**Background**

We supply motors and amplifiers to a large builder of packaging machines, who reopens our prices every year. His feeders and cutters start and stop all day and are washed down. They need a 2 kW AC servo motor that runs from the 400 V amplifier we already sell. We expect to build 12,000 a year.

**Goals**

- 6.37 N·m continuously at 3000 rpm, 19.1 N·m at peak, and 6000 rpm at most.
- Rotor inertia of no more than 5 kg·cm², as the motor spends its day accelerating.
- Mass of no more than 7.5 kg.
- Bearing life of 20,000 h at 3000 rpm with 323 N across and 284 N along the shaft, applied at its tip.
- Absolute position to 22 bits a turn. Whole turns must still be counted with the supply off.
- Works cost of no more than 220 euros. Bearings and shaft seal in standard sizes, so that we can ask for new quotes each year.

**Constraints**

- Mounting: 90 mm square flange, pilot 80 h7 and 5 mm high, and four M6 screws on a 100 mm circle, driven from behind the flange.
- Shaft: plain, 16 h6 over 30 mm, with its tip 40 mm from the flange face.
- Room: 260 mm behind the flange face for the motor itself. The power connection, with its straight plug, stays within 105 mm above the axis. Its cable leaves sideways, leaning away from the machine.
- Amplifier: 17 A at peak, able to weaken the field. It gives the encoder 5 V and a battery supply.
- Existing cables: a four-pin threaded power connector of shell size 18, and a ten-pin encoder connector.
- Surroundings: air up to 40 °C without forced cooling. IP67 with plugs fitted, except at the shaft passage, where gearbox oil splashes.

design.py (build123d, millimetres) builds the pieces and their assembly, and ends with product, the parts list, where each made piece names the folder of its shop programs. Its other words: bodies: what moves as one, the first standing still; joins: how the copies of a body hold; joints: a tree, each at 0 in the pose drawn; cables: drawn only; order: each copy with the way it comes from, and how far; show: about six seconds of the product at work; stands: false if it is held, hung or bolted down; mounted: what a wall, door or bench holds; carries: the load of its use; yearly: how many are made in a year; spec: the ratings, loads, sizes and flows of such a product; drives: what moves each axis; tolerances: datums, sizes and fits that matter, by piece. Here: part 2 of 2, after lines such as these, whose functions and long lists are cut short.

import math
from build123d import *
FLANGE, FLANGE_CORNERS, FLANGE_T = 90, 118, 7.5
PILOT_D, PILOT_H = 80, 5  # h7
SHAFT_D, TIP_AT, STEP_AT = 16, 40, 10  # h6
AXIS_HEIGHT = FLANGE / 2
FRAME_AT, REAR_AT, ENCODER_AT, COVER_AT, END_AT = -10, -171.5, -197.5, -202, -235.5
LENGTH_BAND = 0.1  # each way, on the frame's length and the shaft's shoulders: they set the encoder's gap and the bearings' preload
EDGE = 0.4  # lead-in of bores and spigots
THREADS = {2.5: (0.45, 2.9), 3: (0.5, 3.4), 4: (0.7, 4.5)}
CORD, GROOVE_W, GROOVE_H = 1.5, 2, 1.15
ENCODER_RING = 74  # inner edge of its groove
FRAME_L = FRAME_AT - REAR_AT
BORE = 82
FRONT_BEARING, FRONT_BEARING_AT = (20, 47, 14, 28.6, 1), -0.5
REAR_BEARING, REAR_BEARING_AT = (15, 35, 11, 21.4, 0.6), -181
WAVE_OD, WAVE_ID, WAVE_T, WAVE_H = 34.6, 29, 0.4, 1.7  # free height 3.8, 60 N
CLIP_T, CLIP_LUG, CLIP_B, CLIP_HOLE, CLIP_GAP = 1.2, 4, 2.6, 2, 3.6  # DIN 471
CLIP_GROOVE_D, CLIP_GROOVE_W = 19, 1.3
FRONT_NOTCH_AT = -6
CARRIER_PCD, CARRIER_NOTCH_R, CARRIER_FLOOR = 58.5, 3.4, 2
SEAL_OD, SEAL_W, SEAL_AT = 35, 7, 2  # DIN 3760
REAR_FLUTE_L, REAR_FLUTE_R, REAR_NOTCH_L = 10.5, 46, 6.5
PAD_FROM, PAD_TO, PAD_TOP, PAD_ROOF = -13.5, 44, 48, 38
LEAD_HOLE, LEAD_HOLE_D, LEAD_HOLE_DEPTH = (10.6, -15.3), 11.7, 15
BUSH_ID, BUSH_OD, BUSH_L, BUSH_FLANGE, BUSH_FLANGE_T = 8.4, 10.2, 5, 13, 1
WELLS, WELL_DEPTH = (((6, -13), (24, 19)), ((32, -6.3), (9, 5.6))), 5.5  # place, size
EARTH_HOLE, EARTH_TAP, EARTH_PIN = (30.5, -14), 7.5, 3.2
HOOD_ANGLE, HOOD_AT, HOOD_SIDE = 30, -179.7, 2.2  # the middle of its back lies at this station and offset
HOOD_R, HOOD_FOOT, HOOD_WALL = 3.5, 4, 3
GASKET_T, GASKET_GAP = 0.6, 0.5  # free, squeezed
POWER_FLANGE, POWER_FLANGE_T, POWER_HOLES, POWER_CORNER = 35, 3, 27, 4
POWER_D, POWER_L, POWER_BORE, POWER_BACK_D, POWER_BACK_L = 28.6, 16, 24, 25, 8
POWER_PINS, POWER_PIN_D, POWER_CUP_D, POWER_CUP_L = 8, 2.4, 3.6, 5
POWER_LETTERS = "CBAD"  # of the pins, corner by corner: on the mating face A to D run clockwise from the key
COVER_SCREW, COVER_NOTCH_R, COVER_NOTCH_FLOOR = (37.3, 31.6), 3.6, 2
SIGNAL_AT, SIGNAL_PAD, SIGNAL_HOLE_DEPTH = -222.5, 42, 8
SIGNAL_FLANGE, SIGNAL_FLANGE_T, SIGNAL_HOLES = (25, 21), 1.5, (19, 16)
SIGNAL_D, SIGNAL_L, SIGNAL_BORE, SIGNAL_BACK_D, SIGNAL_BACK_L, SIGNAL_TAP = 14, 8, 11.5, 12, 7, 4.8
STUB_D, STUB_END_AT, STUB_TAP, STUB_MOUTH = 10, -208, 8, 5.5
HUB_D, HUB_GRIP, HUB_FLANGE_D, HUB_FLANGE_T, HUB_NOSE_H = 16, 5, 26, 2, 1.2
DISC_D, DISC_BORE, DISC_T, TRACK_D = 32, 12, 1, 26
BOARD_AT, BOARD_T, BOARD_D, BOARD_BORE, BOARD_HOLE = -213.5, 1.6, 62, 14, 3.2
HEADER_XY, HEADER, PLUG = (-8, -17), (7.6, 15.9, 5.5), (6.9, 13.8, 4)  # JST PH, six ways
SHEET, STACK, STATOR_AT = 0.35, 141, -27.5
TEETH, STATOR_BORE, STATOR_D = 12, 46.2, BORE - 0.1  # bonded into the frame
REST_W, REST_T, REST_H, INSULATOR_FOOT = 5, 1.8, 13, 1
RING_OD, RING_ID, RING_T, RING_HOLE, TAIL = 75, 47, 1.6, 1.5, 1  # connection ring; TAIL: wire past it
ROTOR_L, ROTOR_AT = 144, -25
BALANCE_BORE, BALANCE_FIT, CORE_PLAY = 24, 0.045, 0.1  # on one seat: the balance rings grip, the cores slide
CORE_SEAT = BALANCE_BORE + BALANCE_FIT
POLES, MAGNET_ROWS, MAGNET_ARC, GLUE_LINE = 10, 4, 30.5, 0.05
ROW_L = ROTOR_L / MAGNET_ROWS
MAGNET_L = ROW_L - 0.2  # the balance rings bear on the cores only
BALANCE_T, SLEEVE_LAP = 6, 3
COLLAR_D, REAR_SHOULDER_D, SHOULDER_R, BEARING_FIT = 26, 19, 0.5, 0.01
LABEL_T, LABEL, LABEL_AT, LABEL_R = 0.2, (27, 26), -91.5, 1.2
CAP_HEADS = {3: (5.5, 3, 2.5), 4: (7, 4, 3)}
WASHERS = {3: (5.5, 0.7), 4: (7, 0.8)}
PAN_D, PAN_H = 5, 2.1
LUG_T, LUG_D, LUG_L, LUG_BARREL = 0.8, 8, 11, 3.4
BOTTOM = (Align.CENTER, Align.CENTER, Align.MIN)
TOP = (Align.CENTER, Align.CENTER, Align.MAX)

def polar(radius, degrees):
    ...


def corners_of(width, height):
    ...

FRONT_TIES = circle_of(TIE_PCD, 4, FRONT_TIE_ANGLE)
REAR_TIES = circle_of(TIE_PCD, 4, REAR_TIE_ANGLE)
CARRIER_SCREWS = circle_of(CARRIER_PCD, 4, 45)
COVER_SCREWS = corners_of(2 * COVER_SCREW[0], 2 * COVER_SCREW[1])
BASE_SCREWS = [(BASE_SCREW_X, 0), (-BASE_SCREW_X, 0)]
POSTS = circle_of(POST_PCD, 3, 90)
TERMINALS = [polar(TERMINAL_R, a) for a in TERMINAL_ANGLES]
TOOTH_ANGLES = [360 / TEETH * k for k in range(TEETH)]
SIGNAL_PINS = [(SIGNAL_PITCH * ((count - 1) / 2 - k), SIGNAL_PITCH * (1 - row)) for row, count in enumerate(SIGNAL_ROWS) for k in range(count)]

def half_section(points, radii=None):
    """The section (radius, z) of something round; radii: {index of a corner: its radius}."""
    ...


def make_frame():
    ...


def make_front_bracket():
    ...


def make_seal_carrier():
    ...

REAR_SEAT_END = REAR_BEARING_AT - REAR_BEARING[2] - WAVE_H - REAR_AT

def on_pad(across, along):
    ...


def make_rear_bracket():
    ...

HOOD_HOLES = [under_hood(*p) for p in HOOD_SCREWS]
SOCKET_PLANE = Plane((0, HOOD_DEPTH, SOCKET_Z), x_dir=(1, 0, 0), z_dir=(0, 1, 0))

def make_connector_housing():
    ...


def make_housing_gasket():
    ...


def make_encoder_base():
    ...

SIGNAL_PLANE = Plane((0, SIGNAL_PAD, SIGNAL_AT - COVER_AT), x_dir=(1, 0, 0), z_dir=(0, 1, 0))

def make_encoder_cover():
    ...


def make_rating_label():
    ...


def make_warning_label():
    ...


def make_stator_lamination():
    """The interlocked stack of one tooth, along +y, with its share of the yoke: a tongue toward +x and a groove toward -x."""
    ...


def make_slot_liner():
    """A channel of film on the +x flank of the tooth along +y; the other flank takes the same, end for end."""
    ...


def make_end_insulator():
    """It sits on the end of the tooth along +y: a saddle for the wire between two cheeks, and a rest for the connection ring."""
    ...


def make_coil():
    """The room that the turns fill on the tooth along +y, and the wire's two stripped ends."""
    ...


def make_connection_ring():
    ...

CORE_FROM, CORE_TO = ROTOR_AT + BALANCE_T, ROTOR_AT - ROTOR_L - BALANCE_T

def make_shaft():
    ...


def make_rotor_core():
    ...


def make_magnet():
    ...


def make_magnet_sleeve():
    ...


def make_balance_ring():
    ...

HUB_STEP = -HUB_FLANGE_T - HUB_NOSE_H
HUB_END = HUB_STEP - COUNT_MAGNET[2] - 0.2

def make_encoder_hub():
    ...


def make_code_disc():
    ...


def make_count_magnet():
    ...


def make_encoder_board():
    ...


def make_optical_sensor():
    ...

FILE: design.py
def make_board_header():
    """Its mouth faces +x."""
    with BuildPart() as header:
        Box(*HEADER, align=TOP)
        with Locations((HEADER[0] / 2, 0, -HEADER[2] / 2)):
            Box(2 * (PLUG[0] - 2), PLUG[1] + 0.1, PLUG[2] + 0.1, mode=Mode.SUBTRACT)
        with Locations((HEADER[0] / 2, 0, -HEADER[2])):  # keyway
            Box(2 * (PLUG[0] - 2), 7.1, 2, mode=Mode.SUBTRACT)
    return header.part


def make_harness_plug():
    with BuildPart() as plug:
        Box(*PLUG, align=(Align.MIN, Align.CENTER, Align.CENTER))
        with Locations((0, 0, -PLUG[2] / 2)):  # key
            Box(PLUG[0], 7, 0.6, align=(Align.MIN, Align.CENTER, Align.MAX))
    return plug.part


# ---------------------------------------------------------------- bought parts


def make_power_receptacle():
    mouth = POWER_FLANGE_T + POWER_L
    with BuildPart() as receptacle:
        with BuildSketch():
            RectangleRounded(POWER_FLANGE, POWER_FLANGE, POWER_CORNER)
            with Locations(corners_of(POWER_HOLES, POWER_HOLES)):
                Circle(BOARD_HOLE / 2, mode=Mode.SUBTRACT)
        extrude(amount=POWER_FLANGE_T)
        crests = [p for k in range(9) for p in ((POWER_D / 2 - 0.7, mouth - 1.4 * (9 - k)), (POWER_D / 2, mouth - 1.4 * (8.5 - k)))]
        revolve(half_section([(0, -POWER_BACK_L), (POWER_BACK_D / 2, -POWER_BACK_L), (POWER_BACK_D / 2, 0), (POWER_D / 2 - 0.7, 0), *crests, (POWER_D / 2 - 0.7, mouth),
                              (POWER_BORE / 2, mouth), (POWER_BORE / 2, POWER_FLANGE_T + 2), (0, POWER_FLANGE_T + 2)]), Axis.Z)
        with Locations((0, -POWER_BORE / 2, POWER_FLANGE_T)):  # key
            Box(3, 2.4, POWER_L - 1, align=BOTTOM)
        with Locations(corners_of(POWER_PINS, POWER_PINS)):
            Cylinder(POWER_PIN_D / 2, mouth - 3, align=BOTTOM)
            Cylinder(POWER_CUP_D / 2, POWER_BACK_L + POWER_CUP_L, align=TOP)
    return receptacle.part


def make_power_gasket():
    with BuildPart() as gasket:
        with BuildSketch():
            RectangleRounded(POWER_FLANGE, POWER_FLANGE, POWER_CORNER)
            Circle(POWER_BACK_D / 2 + 0.5, mode=Mode.SUBTRACT)
            with Locations(corners_of(POWER_HOLES, POWER_HOLES)):
                Circle(THREADS[3][1] / 2, mode=Mode.SUBTRACT)
        extrude(amount=GASKET_T)
    return gasket.part


def make_encoder_receptacle():
    mouth = SIGNAL_FLANGE_T + SIGNAL_L
    with BuildPart() as receptacle:
        with BuildSketch():
            RectangleRounded(*SIGNAL_FLANGE, 1)
            with Locations(corners_of(*SIGNAL_HOLES)):
                Circle(THREADS[2.5][1] / 2, mode=Mode.SUBTRACT)
        extrude(amount=SIGNAL_FLANGE_T)
        r = SIGNAL_D / 2
        revolve(half_section([(0, -SIGNAL_BACK_L), (SIGNAL_BACK_D / 2, -SIGNAL_BACK_L), (SIGNAL_BACK_D / 2, 0), (r, 0), (r, mouth - 3.5), (r - 0.5, mouth - 3.5), (r - 0.5, mouth - 2), (r, mouth - 2),
                              (r, mouth - EDGE), (r - EDGE, mouth), (SIGNAL_BORE / 2, mouth), (SIGNAL_BORE / 2, SIGNAL_FLANGE_T), (0, SIGNAL_FLANGE_T)]), Axis.Z)
        with Locations((0, SIGNAL_BORE / 2, 0)):  # key
            Box(1.5, 1.5, mouth - 1, align=BOTTOM)
        with Locations(SIGNAL_PINS):
            Cylinder(0.5, mouth - 2, align=BOTTOM)
    return receptacle.part


def make_encoder_gasket():
    with BuildPart() as gasket:
        with BuildSketch():
            RectangleRounded(*SIGNAL_FLANGE, 1)
            Circle(SIGNAL_BACK_D / 2 + 0.25, mode=Mode.SUBTRACT)
            with Locations(corners_of(*SIGNAL_HOLES)):
                Circle(THREADS[2.5][1] / 2, mode=Mode.SUBTRACT)
        extrude(amount=GASKET_T)
    return gasket.part


def make_oil_seal():
    r, h, w = FRONT_BEARING[0] / 2, (SEAL_OD - FRONT_BEARING[0]) / 2, SEAL_W
    case = [(0.93, 0), (1, 0.1), (1, 0.9), (0.93, 1), (0.76, 1), (0.72, 0.95), (0.72, 0.28)]
    lip = [(0.3, 0.28), (0.25, 0.42), (0.3, 0.56), (0.3, 0.76), (0.36, 0.8), (0.36, 0.88), (0.3, 0.95), (0.23, 0.95), (0, 0.72), (0.205, 0.28), (0.22, 0)]
    with BuildPart() as seal:
        with BuildSketch(Plane.XZ):
            Polygon(*[(r + a * h, b * w) for a, b in case], *[(r + a * w, b * w) for a, b in lip], align=None)
            with Locations((r + 0.34 * w, 0.66 * w)):
                Circle(0.07 * w)  # garter spring
        revolve(axis=Axis.Z)
    return seal.part


def bearing_ring(inside, outside, width, corner=0.3):
    with BuildPart() as ring:
        Cylinder(outside / 2, width, align=BOTTOM)
        Hole(inside / 2)
        for radius, size in ((outside / 2, 0.3), (inside / 2, corner)):
            chamfer([e for e in ring.edges().filter_by(GeomType.CIRCLE) if abs(e.radius - radius) < 0.01], size)
    return ring.part


def raceway(bearing, play):
    """The path of the balls, which dip into the inner ring."""
    ball = 0.3 * (bearing[1] - bearing[0]) / 2
    with BuildPart() as path:
        with Locations((0, 0, bearing[2] / 2)):
            Torus((bearing[0] + bearing[1]) / 4, ball + play)
    return path.part


def make_inner_ring(bearing):
    with BuildPart() as ring:
        add(bearing_ring(bearing[0], bearing[3], bearing[2], bearing[4]))
        add(raceway(bearing, 0.03), mode=Mode.SUBTRACT)
    return ring.part


def make_outer_ring(bearing):
    """With its balls, cage and seals."""
    with BuildPart() as ring:
        add(bearing_ring(bearing[3] + 0.1, bearing[1], bearing[2]))
        add(raceway(bearing, 0))
    return ring.part


def make_wave_washer():
    wave = (WAVE_H - WAVE_T) / 2
    rims = [Edge.make_spline([(*polar(d / 2, a), wave + wave * math.cos(math.radians(3 * a))) for a in range(0, 360, 10)], periodic=True) for d in (WAVE_ID, WAVE_OD)]
    with BuildPart() as washer:
        extrude(Face.make_surface_from_curves(*rims), amount=WAVE_T, dir=(0, 0, 1))
    return washer.part


def make_circlip():
    inner, across = CLIP_GROOVE_D / 2, (CLIP_GAP + CLIP_LUG) / 2
    with BuildPart() as ring:
        with BuildSketch() as flat:
            with Locations((0, 0.2 * CLIP_B)):
                Circle(inner + 0.8 * CLIP_B)
            with Locations((-across, -0.6 * inner), (across, -0.6 * inner)):
                Rectangle(CLIP_LUG, inner + CLIP_LUG, align=(Align.CENTER, Align.MAX))
            Circle(inner + CLIP_LUG, mode=Mode.INTERSECT)
            Circle(inner, mode=Mode.SUBTRACT)
            Rectangle(CLIP_GAP, inner + 2 * CLIP_LUG, align=(Align.CENTER, Align.MAX), mode=Mode.SUBTRACT)
            fillet(flat.vertices(), 0.15 * CLIP_B)
            down = math.sqrt((inner + CLIP_LUG - CLIP_HOLE) ** 2 - across**2)
            with Locations((-across, -down), (across, -down)):
                Circle(CLIP_HOLE / 2, mode=Mode.SUBTRACT)
        extrude(amount=CLIP_T)
    return ring.part


def make_o_ring(bore):
    with BuildPart() as ring:
        Torus((bore + CORD) / 2, CORD / 2)
    return ring.part


def make_cap_screw(size, length, washer=False):
    """ISO 4762; with a captive spring washer, length counts from under the head and z = 0 is the washer's underside."""
    head, high, key = CAP_HEADS[size]
    lift, tip = WASHERS[size][1] * washer, 0.12 * size
    with BuildPart() as screw:
        revolve(half_section([(0, lift - length), (size / 2 - tip, lift - length), (size / 2, lift - length + tip), (size / 2, lift), (head / 2, lift), (head / 2, lift + 0.9 * high),
                              (0.45 * head, lift + high), (0, lift + high)]), Axis.Z)
        if washer:
            revolve(half_section([(0, 0), (WASHERS[size][0] / 2, 0), (WASHERS[size][0] / 2, 0.75 * lift), (head / 2 - 0.3, lift), (0, lift)]), Axis.Z)
        with BuildSketch(Plane.XY.offset(lift + high)):
            RegularPolygon(key / 2, 6, major_radius=False)
        extrude(amount=-0.55 * high, mode=Mode.SUBTRACT)
    return screw.part


def make_pan_screw(size, length):
    with BuildPart() as screw:
        revolve(half_section([(0, -length), (size / 2 - 0.3, -length), (size / 2, 0.3 - length), (size / 2, 0), (PAN_D / 2, 0), (PAN_D / 2, PAN_H), (0, PAN_H)], {5: 1.2}), Axis.Z)
        with Locations((0, 0, PAN_H)), PolarLocations(0, 2, 0, 180):
            Box(2.6, 0.6, 1.2, align=TOP, mode=Mode.SUBTRACT)
    return screw.part


def make_lead_bush():
    with BuildPart() as bush:
        Cylinder(BUSH_FLANGE / 2, BUSH_FLANGE_T, align=BOTTOM)
        Cylinder(BUSH_OD / 2, BUSH_L, align=TOP)
        Hole(BUSH_ID / 2)
    return bush.part


def make_earth_lug():  # its barrel points along -y
    with BuildPart() as lug:
        with BuildSketch():
            Circle(LUG_D / 2)
            Rectangle(LUG_BARREL, LUG_L - 3, align=(Align.CENTER, Align.MAX))
            Circle(4.3 / 2, mode=Mode.SUBTRACT)
        extrude(amount=LUG_T)
        with BuildSketch(Plane.XZ.offset(LUG_L)), Locations((0, LUG_BARREL / 2)):
            Circle(LUG_BARREL / 2)
            Circle(LUG_BARREL / 2 - 0.6, mode=Mode.SUBTRACT)
        extrude(amount=-5)
    return lug.part


# ---------------------------------------------------------------- assembly

MOTOR = Location(Plane.YZ) * Location((0, AXIS_HEIGHT, 0))
PAD_Z = AXIS_HEIGHT + PAD_TOP
HOOD = Location((HOOD_AT, HOOD_SIDE, PAD_Z + GASKET_GAP), (0, 0, HOOD_ANGLE))
POWER = HOOD * SOCKET_PLANE.location * Location((0, 0, GASKET_GAP))
SIGNAL = MOTOR * Location((0, 0, COVER_AT)) * SIGNAL_PLANE.location * Location((0, 0, GASKET_GAP))
EARTH = Location((REAR_AT + EARTH_HOLE[1], EARTH_HOLE[0], PAD_Z))
BACKWARD = Location((0, 0, 0), (0, 180, 0))
SQUEEZED = Location((0, 0, -(GASKET_GAP + GASKET_T) / 2))
RING_AT = STATOR_AT - STACK - REST_H - RING_T
BOARD_BACK_AT = BOARD_AT - BOARD_T
PLUG_X = HEADER_XY[0] + HEADER[0] / 2 - PLUG[0] + 2


def at(station, point=(0, 0), angle=0):
    return MOTOR * Location((*point, station), (0, 0, angle))


if __name__ == "__main__":
    tooth_stack, rotor_core, liner, insulator, coil = make_stator_lamination(), make_rotor_core(), make_slot_liner(), make_end_insulator(), make_coil()
    magnet, balance_ring, frame_ring, encoder_ring = make_magnet(), make_balance_ring(), make_o_ring(BORE + 0.5), make_o_ring(ENCODER_RING + 0.5)
    front_screw, rear_screw, housing_screw = make_cap_screw(4, 16, True), make_cap_screw(4, 30, True), make_cap_screw(3, 10, True)
    carrier_screw, board_screw, cover_screw, pan_screw = make_cap_screw(3, 8), make_cap_screw(3, 8, True), make_cap_screw(3, 12), make_pan_screw(2.5, 6)
    assembly = Compound(children=[
        at(FRAME_AT) * make_frame(),  # Frame-1
        at(0) * make_front_bracket(),  # Front bracket-1
        at(FRONT_BEARING_AT) * make_seal_carrier(),  # Seal carrier-1
        at(REAR_AT) * make_rear_bracket(),  # Rear bracket-1
        HOOD * make_connector_housing(),  # Connector housing-1
        HOOD * SQUEEZED * make_housing_gasket(),  # Housing gasket-1
        at(ENCODER_AT) * make_encoder_base(),  # Encoder base-1
        at(COVER_AT) * make_encoder_cover(),  # Encoder cover-1
        Location((LABEL_AT, -FLANGE / 2, AXIS_HEIGHT), (90, 0, 0)) * make_rating_label(),  # Rating label-1
        Location((LABEL_AT, FLANGE / 2 + LABEL_T, AXIS_HEIGHT - 2), (90, 0, 0)) * make_warning_label(),  # Warning label-1
        *[at(STATOR_AT, angle=a) * tooth_stack for a in TOOTH_ANGLES],  # Stator lamination
        *[at(STATOR_AT - STACK / 2, angle=a) * end * liner for a in TOOTH_ANGLES for end in (Location(), BACKWARD)],  # Slot liner
        *[at(z, angle=a) * end * insulator for z, end in ((STATOR_AT, Location()), (STATOR_AT - STACK, BACKWARD)) for a in TOOTH_ANGLES],  # End insulator
        *[at(STATOR_AT, angle=a) * coil for a in TOOTH_ANGLES],  # Stator coil
        at(RING_AT) * make_connection_ring(),  # Connection ring-1
        at(0) * make_shaft(),  # Shaft-1
        *[at(ROTOR_AT - ROW_L * (row + 1)) * rotor_core for row in range(MAGNET_ROWS)],  # Rotor core
        *[at(ROTOR_AT - ROW_L * (row + 0.5) - MAGNET_L / 2, angle=360 / POLES * (k + 0.5) - MAGNET_ARC / 2) * magnet for row in range(MAGNET_ROWS) for k in range(POLES)],  # Magnet
        at(ROTOR_AT - ROTOR_L - SLEEVE_LAP) * make_magnet_sleeve(),  # Magnet sleeve-1
        *[at(z) * balance_ring for z in (ROTOR_AT, CORE_TO)],  # Balance ring
        at(FRONT_BEARING_AT - FRONT_BEARING[2]) * make_inner_ring(FRONT_BEARING),  # Front bearing inner ring-1
        at(FRONT_BEARING_AT - FRONT_BEARING[2]) * make_outer_ring(FRONT_BEARING),  # Front bearing outer ring-1
        at(REAR_BEARING_AT - REAR_BEARING[2]) * make_inner_ring(REAR_BEARING),  # Rear bearing inner ring-1
        at(REAR_BEARING_AT - REAR_BEARING[2]) * make_outer_ring(REAR_BEARING),  # Rear bearing outer ring-1
        at(FRONT_BEARING_AT) * make_circlip(),  # Circlip-1
        at(REAR_AT + REAR_SEAT_END) * make_wave_washer(),  # Wave washer-1
        at(SEAL_AT) * make_oil_seal(),  # Oil seal-1
        at(FRONT_BEARING_AT - GROOVE_H / 2) * make_o_ring(FRONT_BEARING[1]),  # Carrier O-ring-1
        *[at(z) * frame_ring for z in (FRAME_AT + GROOVE_H / 2, REAR_AT - GROOVE_H / 2)],  # Frame O-ring
        *[at(z) * encoder_ring for z in (ENCODER_AT - GROOVE_H / 2, COVER_AT + GROOVE_H / 2)],  # Encoder O-ring
        at(STUB_END_AT) * make_encoder_hub(),  # Encoder hub-1
        at(STUB_END_AT - HUB_FLANGE_T) * make_code_disc(),  # Encoder code disc-1
        at(STUB_END_AT + HUB_STEP) * make_count_magnet(),  # Turn counter magnet-1
        at(BOARD_BACK_AT) * make_encoder_board(),  # Encoder board-1
        at(BOARD_AT, (0, TRACK_D / 2)) * make_optical_sensor(),  # Optical sensor-1
        at(BOARD_BACK_AT, HEADER_XY) * make_board_header(),  # Board header-1
        at(BOARD_BACK_AT - HEADER[2] / 2, (PLUG_X, HEADER_XY[1])) * make_harness_plug(),  # Harness plug-1
        POWER * make_power_receptacle(),  # Power receptacle-1
        POWER * SQUEEZED * make_power_gasket(),  # Power receptacle gasket-1
        SIGNAL * make_encoder_receptacle(),  # Encoder receptacle-1
        SIGNAL * SQUEEZED * make_encoder_gasket(),  # Encoder receptacle gasket-1
        at(REAR_AT) * on_pad(*LEAD_HOLE) * Location((0, 0, -WELL_DEPTH)) * make_lead_bush(),  # Lead bush-1
        EARTH * make_earth_lug(),  # Earth lug-1
        EARTH * Location((0, 0, LUG_T)) * make_cap_screw(4, 8, True),  # Earth screw-1
        *[at(FRONT_NOTCH_AT, p) * front_screw for p in FRONT_TIES],  # Front bracket screw
        *[at(ENCODER_AT + REAR_NOTCH_L, p) * BACKWARD * rear_screw for p in REAR_TIES],  # Rear bracket screw
        *[at(FRONT_BEARING_AT + CARRIER_FLOOR, p) * carrier_screw for p in CARRIER_SCREWS],  # Carrier screw
        *[HOOD * Location((x, y, HOOD_FOOT)) * housing_screw for x, y in HOOD_HOLES],  # Housing screw
        *[POWER * Location((x, y, POWER_FLANGE_T)) * housing_screw for x, y in corners_of(POWER_HOLES, POWER_HOLES)],  # Power receptacle screw
        *[at(COVER_AT, p) * BACKWARD * housing_screw for p in BASE_SCREWS],  # Base screw
        *[at(BOARD_BACK_AT, p) * BACKWARD * board_screw for p in POSTS],  # Board screw
        *[at(COVER_AT - COVER_NOTCH_FLOOR, p) * BACKWARD * cover_screw for p in COVER_SCREWS],  # Cover screw
        *[SIGNAL * Location((x, y, SIGNAL_FLANGE_T)) * pan_screw for x, y in corners_of(*SIGNAL_HOLES)],  # Encoder receptacle screw
        at(STUB_END_AT + HUB_END) * BACKWARD * make_cap_screw(4, 12),  # Hub screw with thread lock-1
    ])


def place(station, point=(0, 0)):
    return list(at(station, point).position)


def copies(name, count):
    return [f"{name}-{k + 1}" for k in range(count)]


def made(folder, material, finish, **more):
    return {"folder": folder, "material": material, "finish": finish, **more}


def bought(name, material, finish, grams, **more):
    return {"bought": name, "material": material, "finish": finish, "grams": grams, **more}


def sems(size, length, grams):
    lift = WASHERS[size][1]
    thread = {"male": True, "d": size, "pitch": THREADS[size][0], "from": [0, 0, 0], "to": [0, 0, lift - length]}
    return bought(f"socket cap screw M{size}x{length} with captive spring washer", "steel", "zinc steel", grams, threads=[thread])


def put(names, way=None, travel=None, **more):
    step = {"put": [names] if isinstance(names, str) else names, **more}
    return step | ({"from": list(way), "travel": travel} if way else {})


def lead(d, colour, *points):
    return {"d": d, "finish": f"{colour} plastic", "through": [["housing", list(p), list(way)] for p, way in points]}


BLACK, DIE_CAST = "#2b2c2b paint", "aluminium A380"
FRONT, REAR, UP = (1, 0, 0), (-1, 0, 0), (0, 0, 1)
OUTLET = (*polar(1, 90 + HOOD_ANGLE), 0)  # the way that the power receptacle faces
STATOR_CORE, ROTOR_CORE = copies("Stator lamination", TEETH), copies("Rotor core", MAGNET_ROWS)
LINERS, INSULATORS, COILS, MAGNETS = copies("Slot liner", 2 * TEETH), copies("End insulator", 2 * TEETH), copies("Stator coil", TEETH), copies("Magnet", POLES * MAGNET_ROWS)
BEARINGS = ((FRONT_BEARING, FRONT_BEARING_AT), (REAR_BEARING, REAR_BEARING_AT))
CUPS = {pin: (POWER * Location((x, y, -POWER_BACK_L - POWER_CUP_L))).position for pin, (x, y) in zip(POWER_LETTERS, corners_of(POWER_PINS, POWER_PINS))}


def radial(degrees):
    return (0, *polar(1, degrees))


def wound_tooth(k):
    """A tooth is insulated and wound by itself, with both flanks open to the wire's guide."""
    return {"group": f"tooth {k + 1}", "steps": [
        put(STATOR_CORE[k]),
        put(LINERS[2 * k], radial(TOOTH_ANGLES[k]), 10),
        put(LINERS[2 * k + 1], radial(TOOTH_ANGLES[k] + 180), 10),
        put(INSULATORS[k], FRONT, 10),
        put(INSULATORS[TEETH + k], REAR, 10),
        put(COILS[k], in_place="wound"),
    ]}


def phase_lead(k, colour, pin, aside=0):
    """From the connection ring, up through the bush in the pad, to a solder cup of the receptacle; aside: to the rear, past its neighbour."""
    station, across, mouth = REAR_AT + LEAD_HOLE[1] - 1.9, LEAD_HOLE[0] + 2.4 * (1 - k), PAD_TOP - WELL_DEPTH - BUSH_L
    terminal = Vector(TERMINALS[k])
    way = (Vector(across, mouth - 3) - terminal).normalized()
    bend = terminal + way * (RING_AT - station)
    return lead(2, colour, (place(RING_AT, TERMINALS[k]), REAR), (place(station, (bend.X, bend.Y)), (0, way.X, way.Y)), (place(station, (across, mouth + 1)), UP),
                (place(station - aside, (across, PAD_TOP + 10)), UP), (CUPS[pin], OUTLET))


def harness_wire(k, colour, pin):
    """From the board's plug to a contact of the encoder receptacle, in a loop that lets the cover stand clear while it is plugged."""
    y, station = HEADER_XY[1] + 2 * k - 5, BOARD_BACK_AT - HEADER[2] / 2
    layer, lane = SIGNAL_AT + (-1.2 if k % 3 else 1.2), 1.6 * k
    return lead(1, colour, (place(station, (PLUG_X + PLUG[0], y)), (0, 1, 0)), (place(layer - 2, (24 - lane, -4)), UP), (place(layer - 4, (2, 10 - lane)), (0, -1, 0)),
                (place(layer - 2, (-8 - lane, 17 + lane / 2)), UP), ((SIGNAL * Location((*SIGNAL_PINS[pin - 1], -SIGNAL_BACK_L))).position, UP))


product = {
    "name": "AC servo motor 2 kW, 400 V class, 90 mm flange",
    "yearly": 12000,
    "pieces": {
        "Frame": made("frame", "aluminium 6063-T6", BLACK),
        "Front bracket": made("front_bracket", DIE_CAST, BLACK, inside="bright aluminium"),
        "Seal carrier": made("seal_carrier", DIE_CAST, "#8f959c aluminium"),
        "Rear bracket": made("rear_bracket", DIE_CAST, BLACK),
        "Connector housing": made("connector_housing", DIE_CAST, BLACK),
        "Housing gasket": made("housing_gasket", "rubber NBR", "black rubber"),
        "Encoder base": made("encoder_base", DIE_CAST, BLACK),
        "Encoder cover": made("encoder_cover", DIE_CAST, BLACK),
        "Rating label": made("rating_label", "PET", "white plastic"),
        "Warning label": made("warning_label", "PET", "yellow plastic"),
        "Stator lamination": made("stator_lamination", "electrical steel M270-35A", "grey steel"),
        "Slot liner": made("slot_liner", "PET", "white plastic"),  # for class F the film is faced with aramid paper
        "End insulator": made("end_insulator", "PPS-GF40", "#e6dcc0 plastic"),
        "Stator coil": made("stator_coil", "copper winding", "copper"),
        "Connection ring": made("connection_ring", "FR4", "green plastic"),
        "Shaft": made("shaft", "steel C45", "bright steel"),
        "Rotor core": made("rotor_core", "sintered steel", "grey steel"),
        "Magnet": bought("sintered NdFeB arc magnet N45SH, parallel oriented, nickel plated, 150 C", "neodymium magnet", "nickel", 8.6),
        "Magnet sleeve": made("magnet_sleeve", "stainless steel 304", "stainless steel"),
        "Balance ring": made("balance_ring", "brass C360", "brass"),
        "Front bearing inner ring": {"bought": "BEARING 6204-2RZ/C3, sealed and greased", "material": "steel"},
        "Front bearing outer ring": {"bought": "BEARING 6204-2RZ/C3, sealed and greased", "material": "steel"},
        "Rear bearing inner ring": {"bought": "BEARING 6202-2RZ/C3, sealed and greased", "material": "steel"},
        "Rear bearing outer ring": {"bought": "BEARING 6202-2RZ/C3, sealed and greased", "material": "steel"},
        "Circlip": bought("shaft circlip DIN 471 20 x 1.2, groove 19 x 1.3", "spring steel", "blackened spring steel", 1.3, flexible=True),
        "Wave washer": bought("wave spring washer for bearing 6202, 34.6 x 29 x 0.4, 60 N", "spring steel", "bright steel", 0.9, flexible=True),
        "Oil seal": bought("rotary shaft seal 20 x 35 x 7, type A, fkm", "rubber", "#2a2220 rubber", 10),
        "Carrier O-ring": {"bought": "ORING 47x1.5"},
        "Frame O-ring": {"bought": "ORING 82.5x1.5"},
        "Encoder O-ring": {"bought": "ORING 74.5x1.5"},
        "Encoder hub": made("encoder_hub", "stainless steel 303", "stainless steel"),
        "Encoder code disc": bought("reflective glass code disc for absolute encoder, 26 mm track", "glass", "chrome", 1.7),
        "Turn counter magnet": bought("two-pole encoder magnet, samarium cobalt, 12 x 8 x 3, 250 C", "samarium cobalt magnet", "nickel", 1.5),
        "Encoder board": made("encoder_board", "FR4", "green plastic"),
        "Optical sensor": bought("reflective optical absolute encoder chip, 22 bit, 5 V, QFN-32", "plastic", "black plastic", 0.1),
        "Board header": bought("JST PH header S6B-PH-SM4-TB, 6 ways, 2 A", "plastic", "white plastic", 0.6),
        "Harness plug": bought("JST PH plug PHR-6, 6 ways, 2 A", "plastic", "white plastic", 0.4),
        "Power receptacle": bought("circular power connector CE05-2A18-10PD, 4 pins, 500 V 23 A, IP67", "aluminium", "#3a3b3a paint", 32),
        "Power receptacle gasket": bought("flange gasket for MIL-DTL-5015 shell 18, NBR", "rubber", "black rubber", 0.5),
        "Encoder receptacle": bought("circular signal connector CMV1-R10P, 10 pins, 3 A, IP67", "zinc", "nickel", 11),
        "Encoder receptacle gasket": bought("flange gasket for CMV1 receptacle, NBR", "rubber", "black rubber", 0.3),
        "Lead bush": bought("insulating shoulder bush 8.4 x 10.2 x 5, PPS", "plastic", "white plastic", 0.4),

        "Earth lug": bought("crimp ring terminal M4, bare, 0.5-1.5 mm2", "copper", "tin", 0.6),
        "Earth screw": sems(4, 8, 2),
        "Front bracket screw": sems(4, 16, 2.8),
        "Rear bracket screw": sems(4, 30, 4.1),
        "Carrier screw": {"bought": "ISO4762 M3x8 with thread lock", "finish": "zinc steel"},
        "Housing screw": sems(3, 10, 1.1),
        "Power receptacle screw": sems(3, 10, 1.1),
        "Base screw": sems(3, 10, 1.1),
        "Board screw": sems(3, 8, 1),
        "Cover screw": {"bought": "ISO4762 M3x12", "finish": "zinc steel"},
        "Encoder receptacle screw": {"bought": "ISO7045 M2.5x6", "finish": "nickel"},
        "Hub screw with thread lock": {"bought": "ISO4762 M4x12"},
    },
    "bodies": {
        "housing": ["Frame-1"],
        "rotor": ["Shaft-1", *ROTOR_CORE, *MAGNETS, "Magnet sleeve-1", *copies("Balance ring", 2), "Front bearing inner ring-1", "Rear bearing inner ring-1", "Circlip-1",
                  "Encoder hub-1", "Encoder code disc-1", "Turn counter magnet-1", "Hub screw with thread lock-1"],
    },
    "joins": [
        *[[tooth, "Frame-1", "glue"] for tooth in STATOR_CORE],
        *[[STATOR_CORE[k - 1], tooth, "weld"] for k, tooth in enumerate(STATOR_CORE)],  # laser seams 0.5 deep without filler, from outside in the notches over the joints
        *[[coil, "Connection ring-1", "solder"] for coil in COILS],
        *[[insulator, STATOR_CORE[k % TEETH], "glue"] for k, insulator in enumerate(INSULATORS)],  # the varnish in which the wound stator is dipped
        *[[liner, STATOR_CORE[k // 2], "glue"] for k, liner in enumerate(LINERS)],  # the same varnish
        *[[COILS[k // 2], liner, "glue"] for k, liner in enumerate(LINERS)],  # the same varnish
        *[[core, "Shaft-1", "glue"] for core in ROTOR_CORE],  # their keys carry the torque
        *[[magnet, ROTOR_CORE[k // POLES], "glue"] for k, magnet in enumerate(MAGNETS)],
        *[[under, "Magnet sleeve-1", "glue"] for under in (*MAGNETS, *copies("Balance ring", 2))],
        *[[ring, "Shaft-1", "press"] for ring in (*copies("Balance ring", 2), "Front bearing inner ring-1", "Rear bearing inner ring-1")],
        ["Oil seal-1", "Seal carrier-1", "press"],  # its rubber jacket is 0.2 over the bore until it is fitted
        ["Encoder code disc-1", "Encoder hub-1", "glue"],
        ["Turn counter magnet-1", "Encoder hub-1", "glue"],
        ["Optical sensor-1", "Encoder board-1", "solder"],
        ["Board header-1", "Encoder board-1", "solder"],
        ["Harness plug-1", "Board header-1", "press"],  # its contacts and two small bumps grip, which are not drawn
        ["Lead bush-1", "Rear bracket-1", "glue"],
        ["Rating label-1", "Frame-1", "glue"],
        ["Warning label-1", "Frame-1", "glue"],
    ],
    "joints": [{"name": "shaft", "type": "hinge", "on": "housing", "moves": "rotor", "at": place(0), "axis": FRONT}],
    # With hot magnets, 96 turns a phase in 1.2 mWb a tooth give 1.19 N m/A: 5.6 A at rated torque and 3000 rpm, and 17 A at peak.
    # At the top speed of 6000 rpm they induce 431 V; from about 5000 rpm the amplifier weakens the field.
    "drives": [{"joint": "shaft", "by": ["Stator coil-1", "Magnet-3"], "rated": 6.37, "peak": 19.1, "speed": 36000, "brake": False}],
    # Power: the amplifier, in its own cabinet, gives U, V and W of the 400 V class, up to 17 A, to the power receptacle (23 A).
    #   Three leads of 1.25 mm2 run to the connection ring, which joins four coils in series for each phase, and the phases in star.
    #   Pin D's lead ends on the earth screw in the rear bracket. Fuses, overload, stop button and safe torque off are the amplifier's. No brake, no fan.
    # Encoder: 5 V, 0.15 A and the 3.6 V battery come from the amplifier through the encoder receptacle. Six wires run to the board's plug:
    #   shield (pin 10), battery (4), the RS-485 pair (2 and 1), ground (5) and 5 V (8). The board has its own resettable fuse; the cell lies in the amplifier, behind a diode on the board.
    "cables": [
        phase_lead(1, "red", "A"),  # U
        phase_lead(2, "white", "B", aside=2),  # V
        phase_lead(0, "black", "C"),  # W
        lead(2, "green", ((EARTH * Location((0, -LUG_L, LUG_BARREL / 2))).position, (0, -1, 0)), ((EARTH * Location((0, -LUG_L - 6.5, 8))).position, UP), (CUPS["D"], OUTLET)),
        *[harness_wire(k, *wire) for k, wire in enumerate((("green", 10), ("orange", 4), ("white", 2), ("blue", 1), ("black", 5), ("red", 8)))],
    ],
    "order": [
        {"group": "stator", "steps": [
            *[wound_tooth(k) for k in range(TEETH)],
            put("@tooth 1"),  # the teeth are clamped round a mandrel, which keeps the bore round, until all twelve seams are welded
            *[put(f"@tooth {k + 1}", radial(90 + a), 30) for k, a in enumerate(TOOTH_ANGLES) if k],
            put("Connection ring-1", REAR, 10),
        ]},
        put("Frame-1"),
        put("@stator", REAR, 180),
        {"group": "rotor", "steps": [
            put("Shaft-1"),
            put("Balance ring-1", REAR, 195),  # heated to 200 C, so that it slides along the seat
            *[put(core, REAR, ROTOR_AT - STUB_END_AT + 5 - ROW_L * row) for row, core in enumerate(ROTOR_CORE)],
            *[put(MAGNETS[row * POLES:(row + 1) * POLES], REAR, ROTOR_L - row * ROW_L + 5) for row in range(MAGNET_ROWS)],
            put("Balance ring-2", REAR, 45),
            put("Magnet sleeve-1", REAR, 195),
            put(["Rear bearing inner ring-1", "Rear bearing outer ring-1"], REAR, 35),
            {"group": "drive end", "steps": [put("Front bracket-1"), put(["Front bearing inner ring-1", "Front bearing outer ring-1"], FRONT, 25), put("Frame O-ring-1", REAR, 10)]},
            put("@drive end", FRONT, 65),
            put("Circlip-1", FRONT, 45),
        ]},
        put("@rotor", FRONT, 215),
        put(copies("Front bracket screw", 4), FRONT, 25),
        {"group": "rear end", "steps": [put("Rear bracket-1"), put("Wave washer-1", FRONT, 30), put("Frame O-ring-2", FRONT, 10), put("Lead bush-1", UP, 15)]},
        put("@rear end", REAR, 45),
        put(copies("Rear bracket screw", 4), REAR, 40),
        put("Carrier O-ring-1", FRONT, 50),
        {"group": "seal", "steps": [put("Seal carrier-1"), put("Oil seal-1", FRONT, 12)]},
        put("@seal", FRONT, 45),
        put(copies("Carrier screw", 4), FRONT, 15),  # screws without a spring washer are set with thread lock
        put("Earth lug-1", UP, 10),
        put("Earth screw-1", UP, 15),
        put("Housing gasket-1", UP, 10),
        put("Connector housing-1", UP, 15),
        put(copies("Housing screw", 4), UP, 55),
        put("Power receptacle gasket-1", OUTLET, 10),
        put("Power receptacle-1", OUTLET, 20),  # soldered on outside: the leads are 30 longer than drawn, and fold into the chamber
        put(copies("Power receptacle screw", 4), OUTLET, 30),
        {"group": "base", "steps": [put("Encoder base-1"), put("Encoder O-ring-1", FRONT, 10)]},
        put("@base", REAR, 20),
        put(copies("Base screw", 2), REAR, 25),
        {"group": "disc", "steps": [put("Encoder hub-1"), put("Encoder code disc-1", REAR, 8), put("Turn counter magnet-1", REAR, 8)]},
        put("@disc", REAR, 15),
        put("Hub screw with thread lock-1", REAR, 20),
        {"group": "board", "steps": [put("Encoder board-1"), put("Optical sensor-1", FRONT, 5), put("Board header-1", REAR, 10)]},
        put("@board", REAR, 15),
        put(copies("Board screw", 3), REAR, 15),
        {"group": "cover", "steps": [put("Encoder cover-1"), put("Encoder receptacle gasket-1", UP, 10), put("Encoder receptacle-1", UP, 15), put(copies("Encoder receptacle screw", 4), UP, 20)]},
        put("Harness plug-1", (0, 1, 0), 10),  # on its wires from the cover's receptacle
        put("Encoder O-ring-2", REAR, 25),
        put("@cover", REAR, 25),
        put(copies("Cover screw", 4), REAR, 45),
        put("Rating label-1", (0, -1, 0), 5),
        put("Warning label-1", (0, 1, 0), 5),
    ],
    "show": [{"move": {"shaft": 90}, "seconds": 1}, {"move": {"shaft": -90}, "seconds": 1}, {"move": {"shaft": 1080}, "seconds": 3, "steady": True}, {"move": {"shaft": 720}, "seconds": 1}],
    "tolerances": {
        "Shaft": {"general": "ISO 2768-mK", "features": [{"at": [SHAFT_D / 2, 0, TIP_AT - 10], "size": "h6"}, {"at": [CORE_SEAT / 2, 0, ROTOR_AT - ROTOR_L / 2], "size": "js5"},
                                                        *[{"at": [(bearing[0] + BEARING_FIT) / 2, 0, z - bearing[2] / 2], "size": "h5"} for bearing, z in BEARINGS],
                                                        {"at": [COLLAR_D / 2 - 1, 0, FRONT_BEARING_AT - FRONT_BEARING[2]], "place": LENGTH_BAND},
                                                        {"at": [REAR_SHOULDER_D / 2 - 1, 0, REAR_BEARING_AT], "place": LENGTH_BAND}]},
        "Frame": {"features": [{"at": [(BORE + FLANGE) / 4, 0, -FRAME_L], "place": LENGTH_BAND}]},
        "Balance ring": {"features": [{"at": [BALANCE_BORE / 2, 0, BALANCE_T / 2], "size": "JS6"}]},
        "Front bracket": {"features": [{"at": [PILOT_D / 2, 0, PILOT_H / 2], "size": "h7"}, {"at": [FRONT_BEARING[1] / 2, 0, FRONT_BEARING_AT - FRONT_BEARING[2] / 2], "size": "H7"}]},
        "Rear bracket": {"features": [{"at": [REAR_BEARING[1] / 2, 0, REAR_BEARING_AT - REAR_AT - REAR_BEARING[2] / 2], "size": "H7"}]},
    },
    "stands": False,
    "mounted": ["Front bracket-1"],
    "carries": [{"on": ["Shaft-1"], "newtons": 323}],
    "spec": {"size": [TIP_AT - END_AT, None, None], "grams": 7500, "volts": 400, "watts": 2000, "ip": 67, "rpm": 3000, "mates": [["Front bracket-1", "PCD 100"]],
             "loads": [{"on": "Shaft-1", "newtons": 323, "way": [0, 0, -1], "at": place(TIP_AT)}, {"on": "Shaft-1", "newtons": 284, "way": REAR, "at": place(TIP_AT)},
                       {"joint": "shaft", "newton_metres": 19.1}]},
}
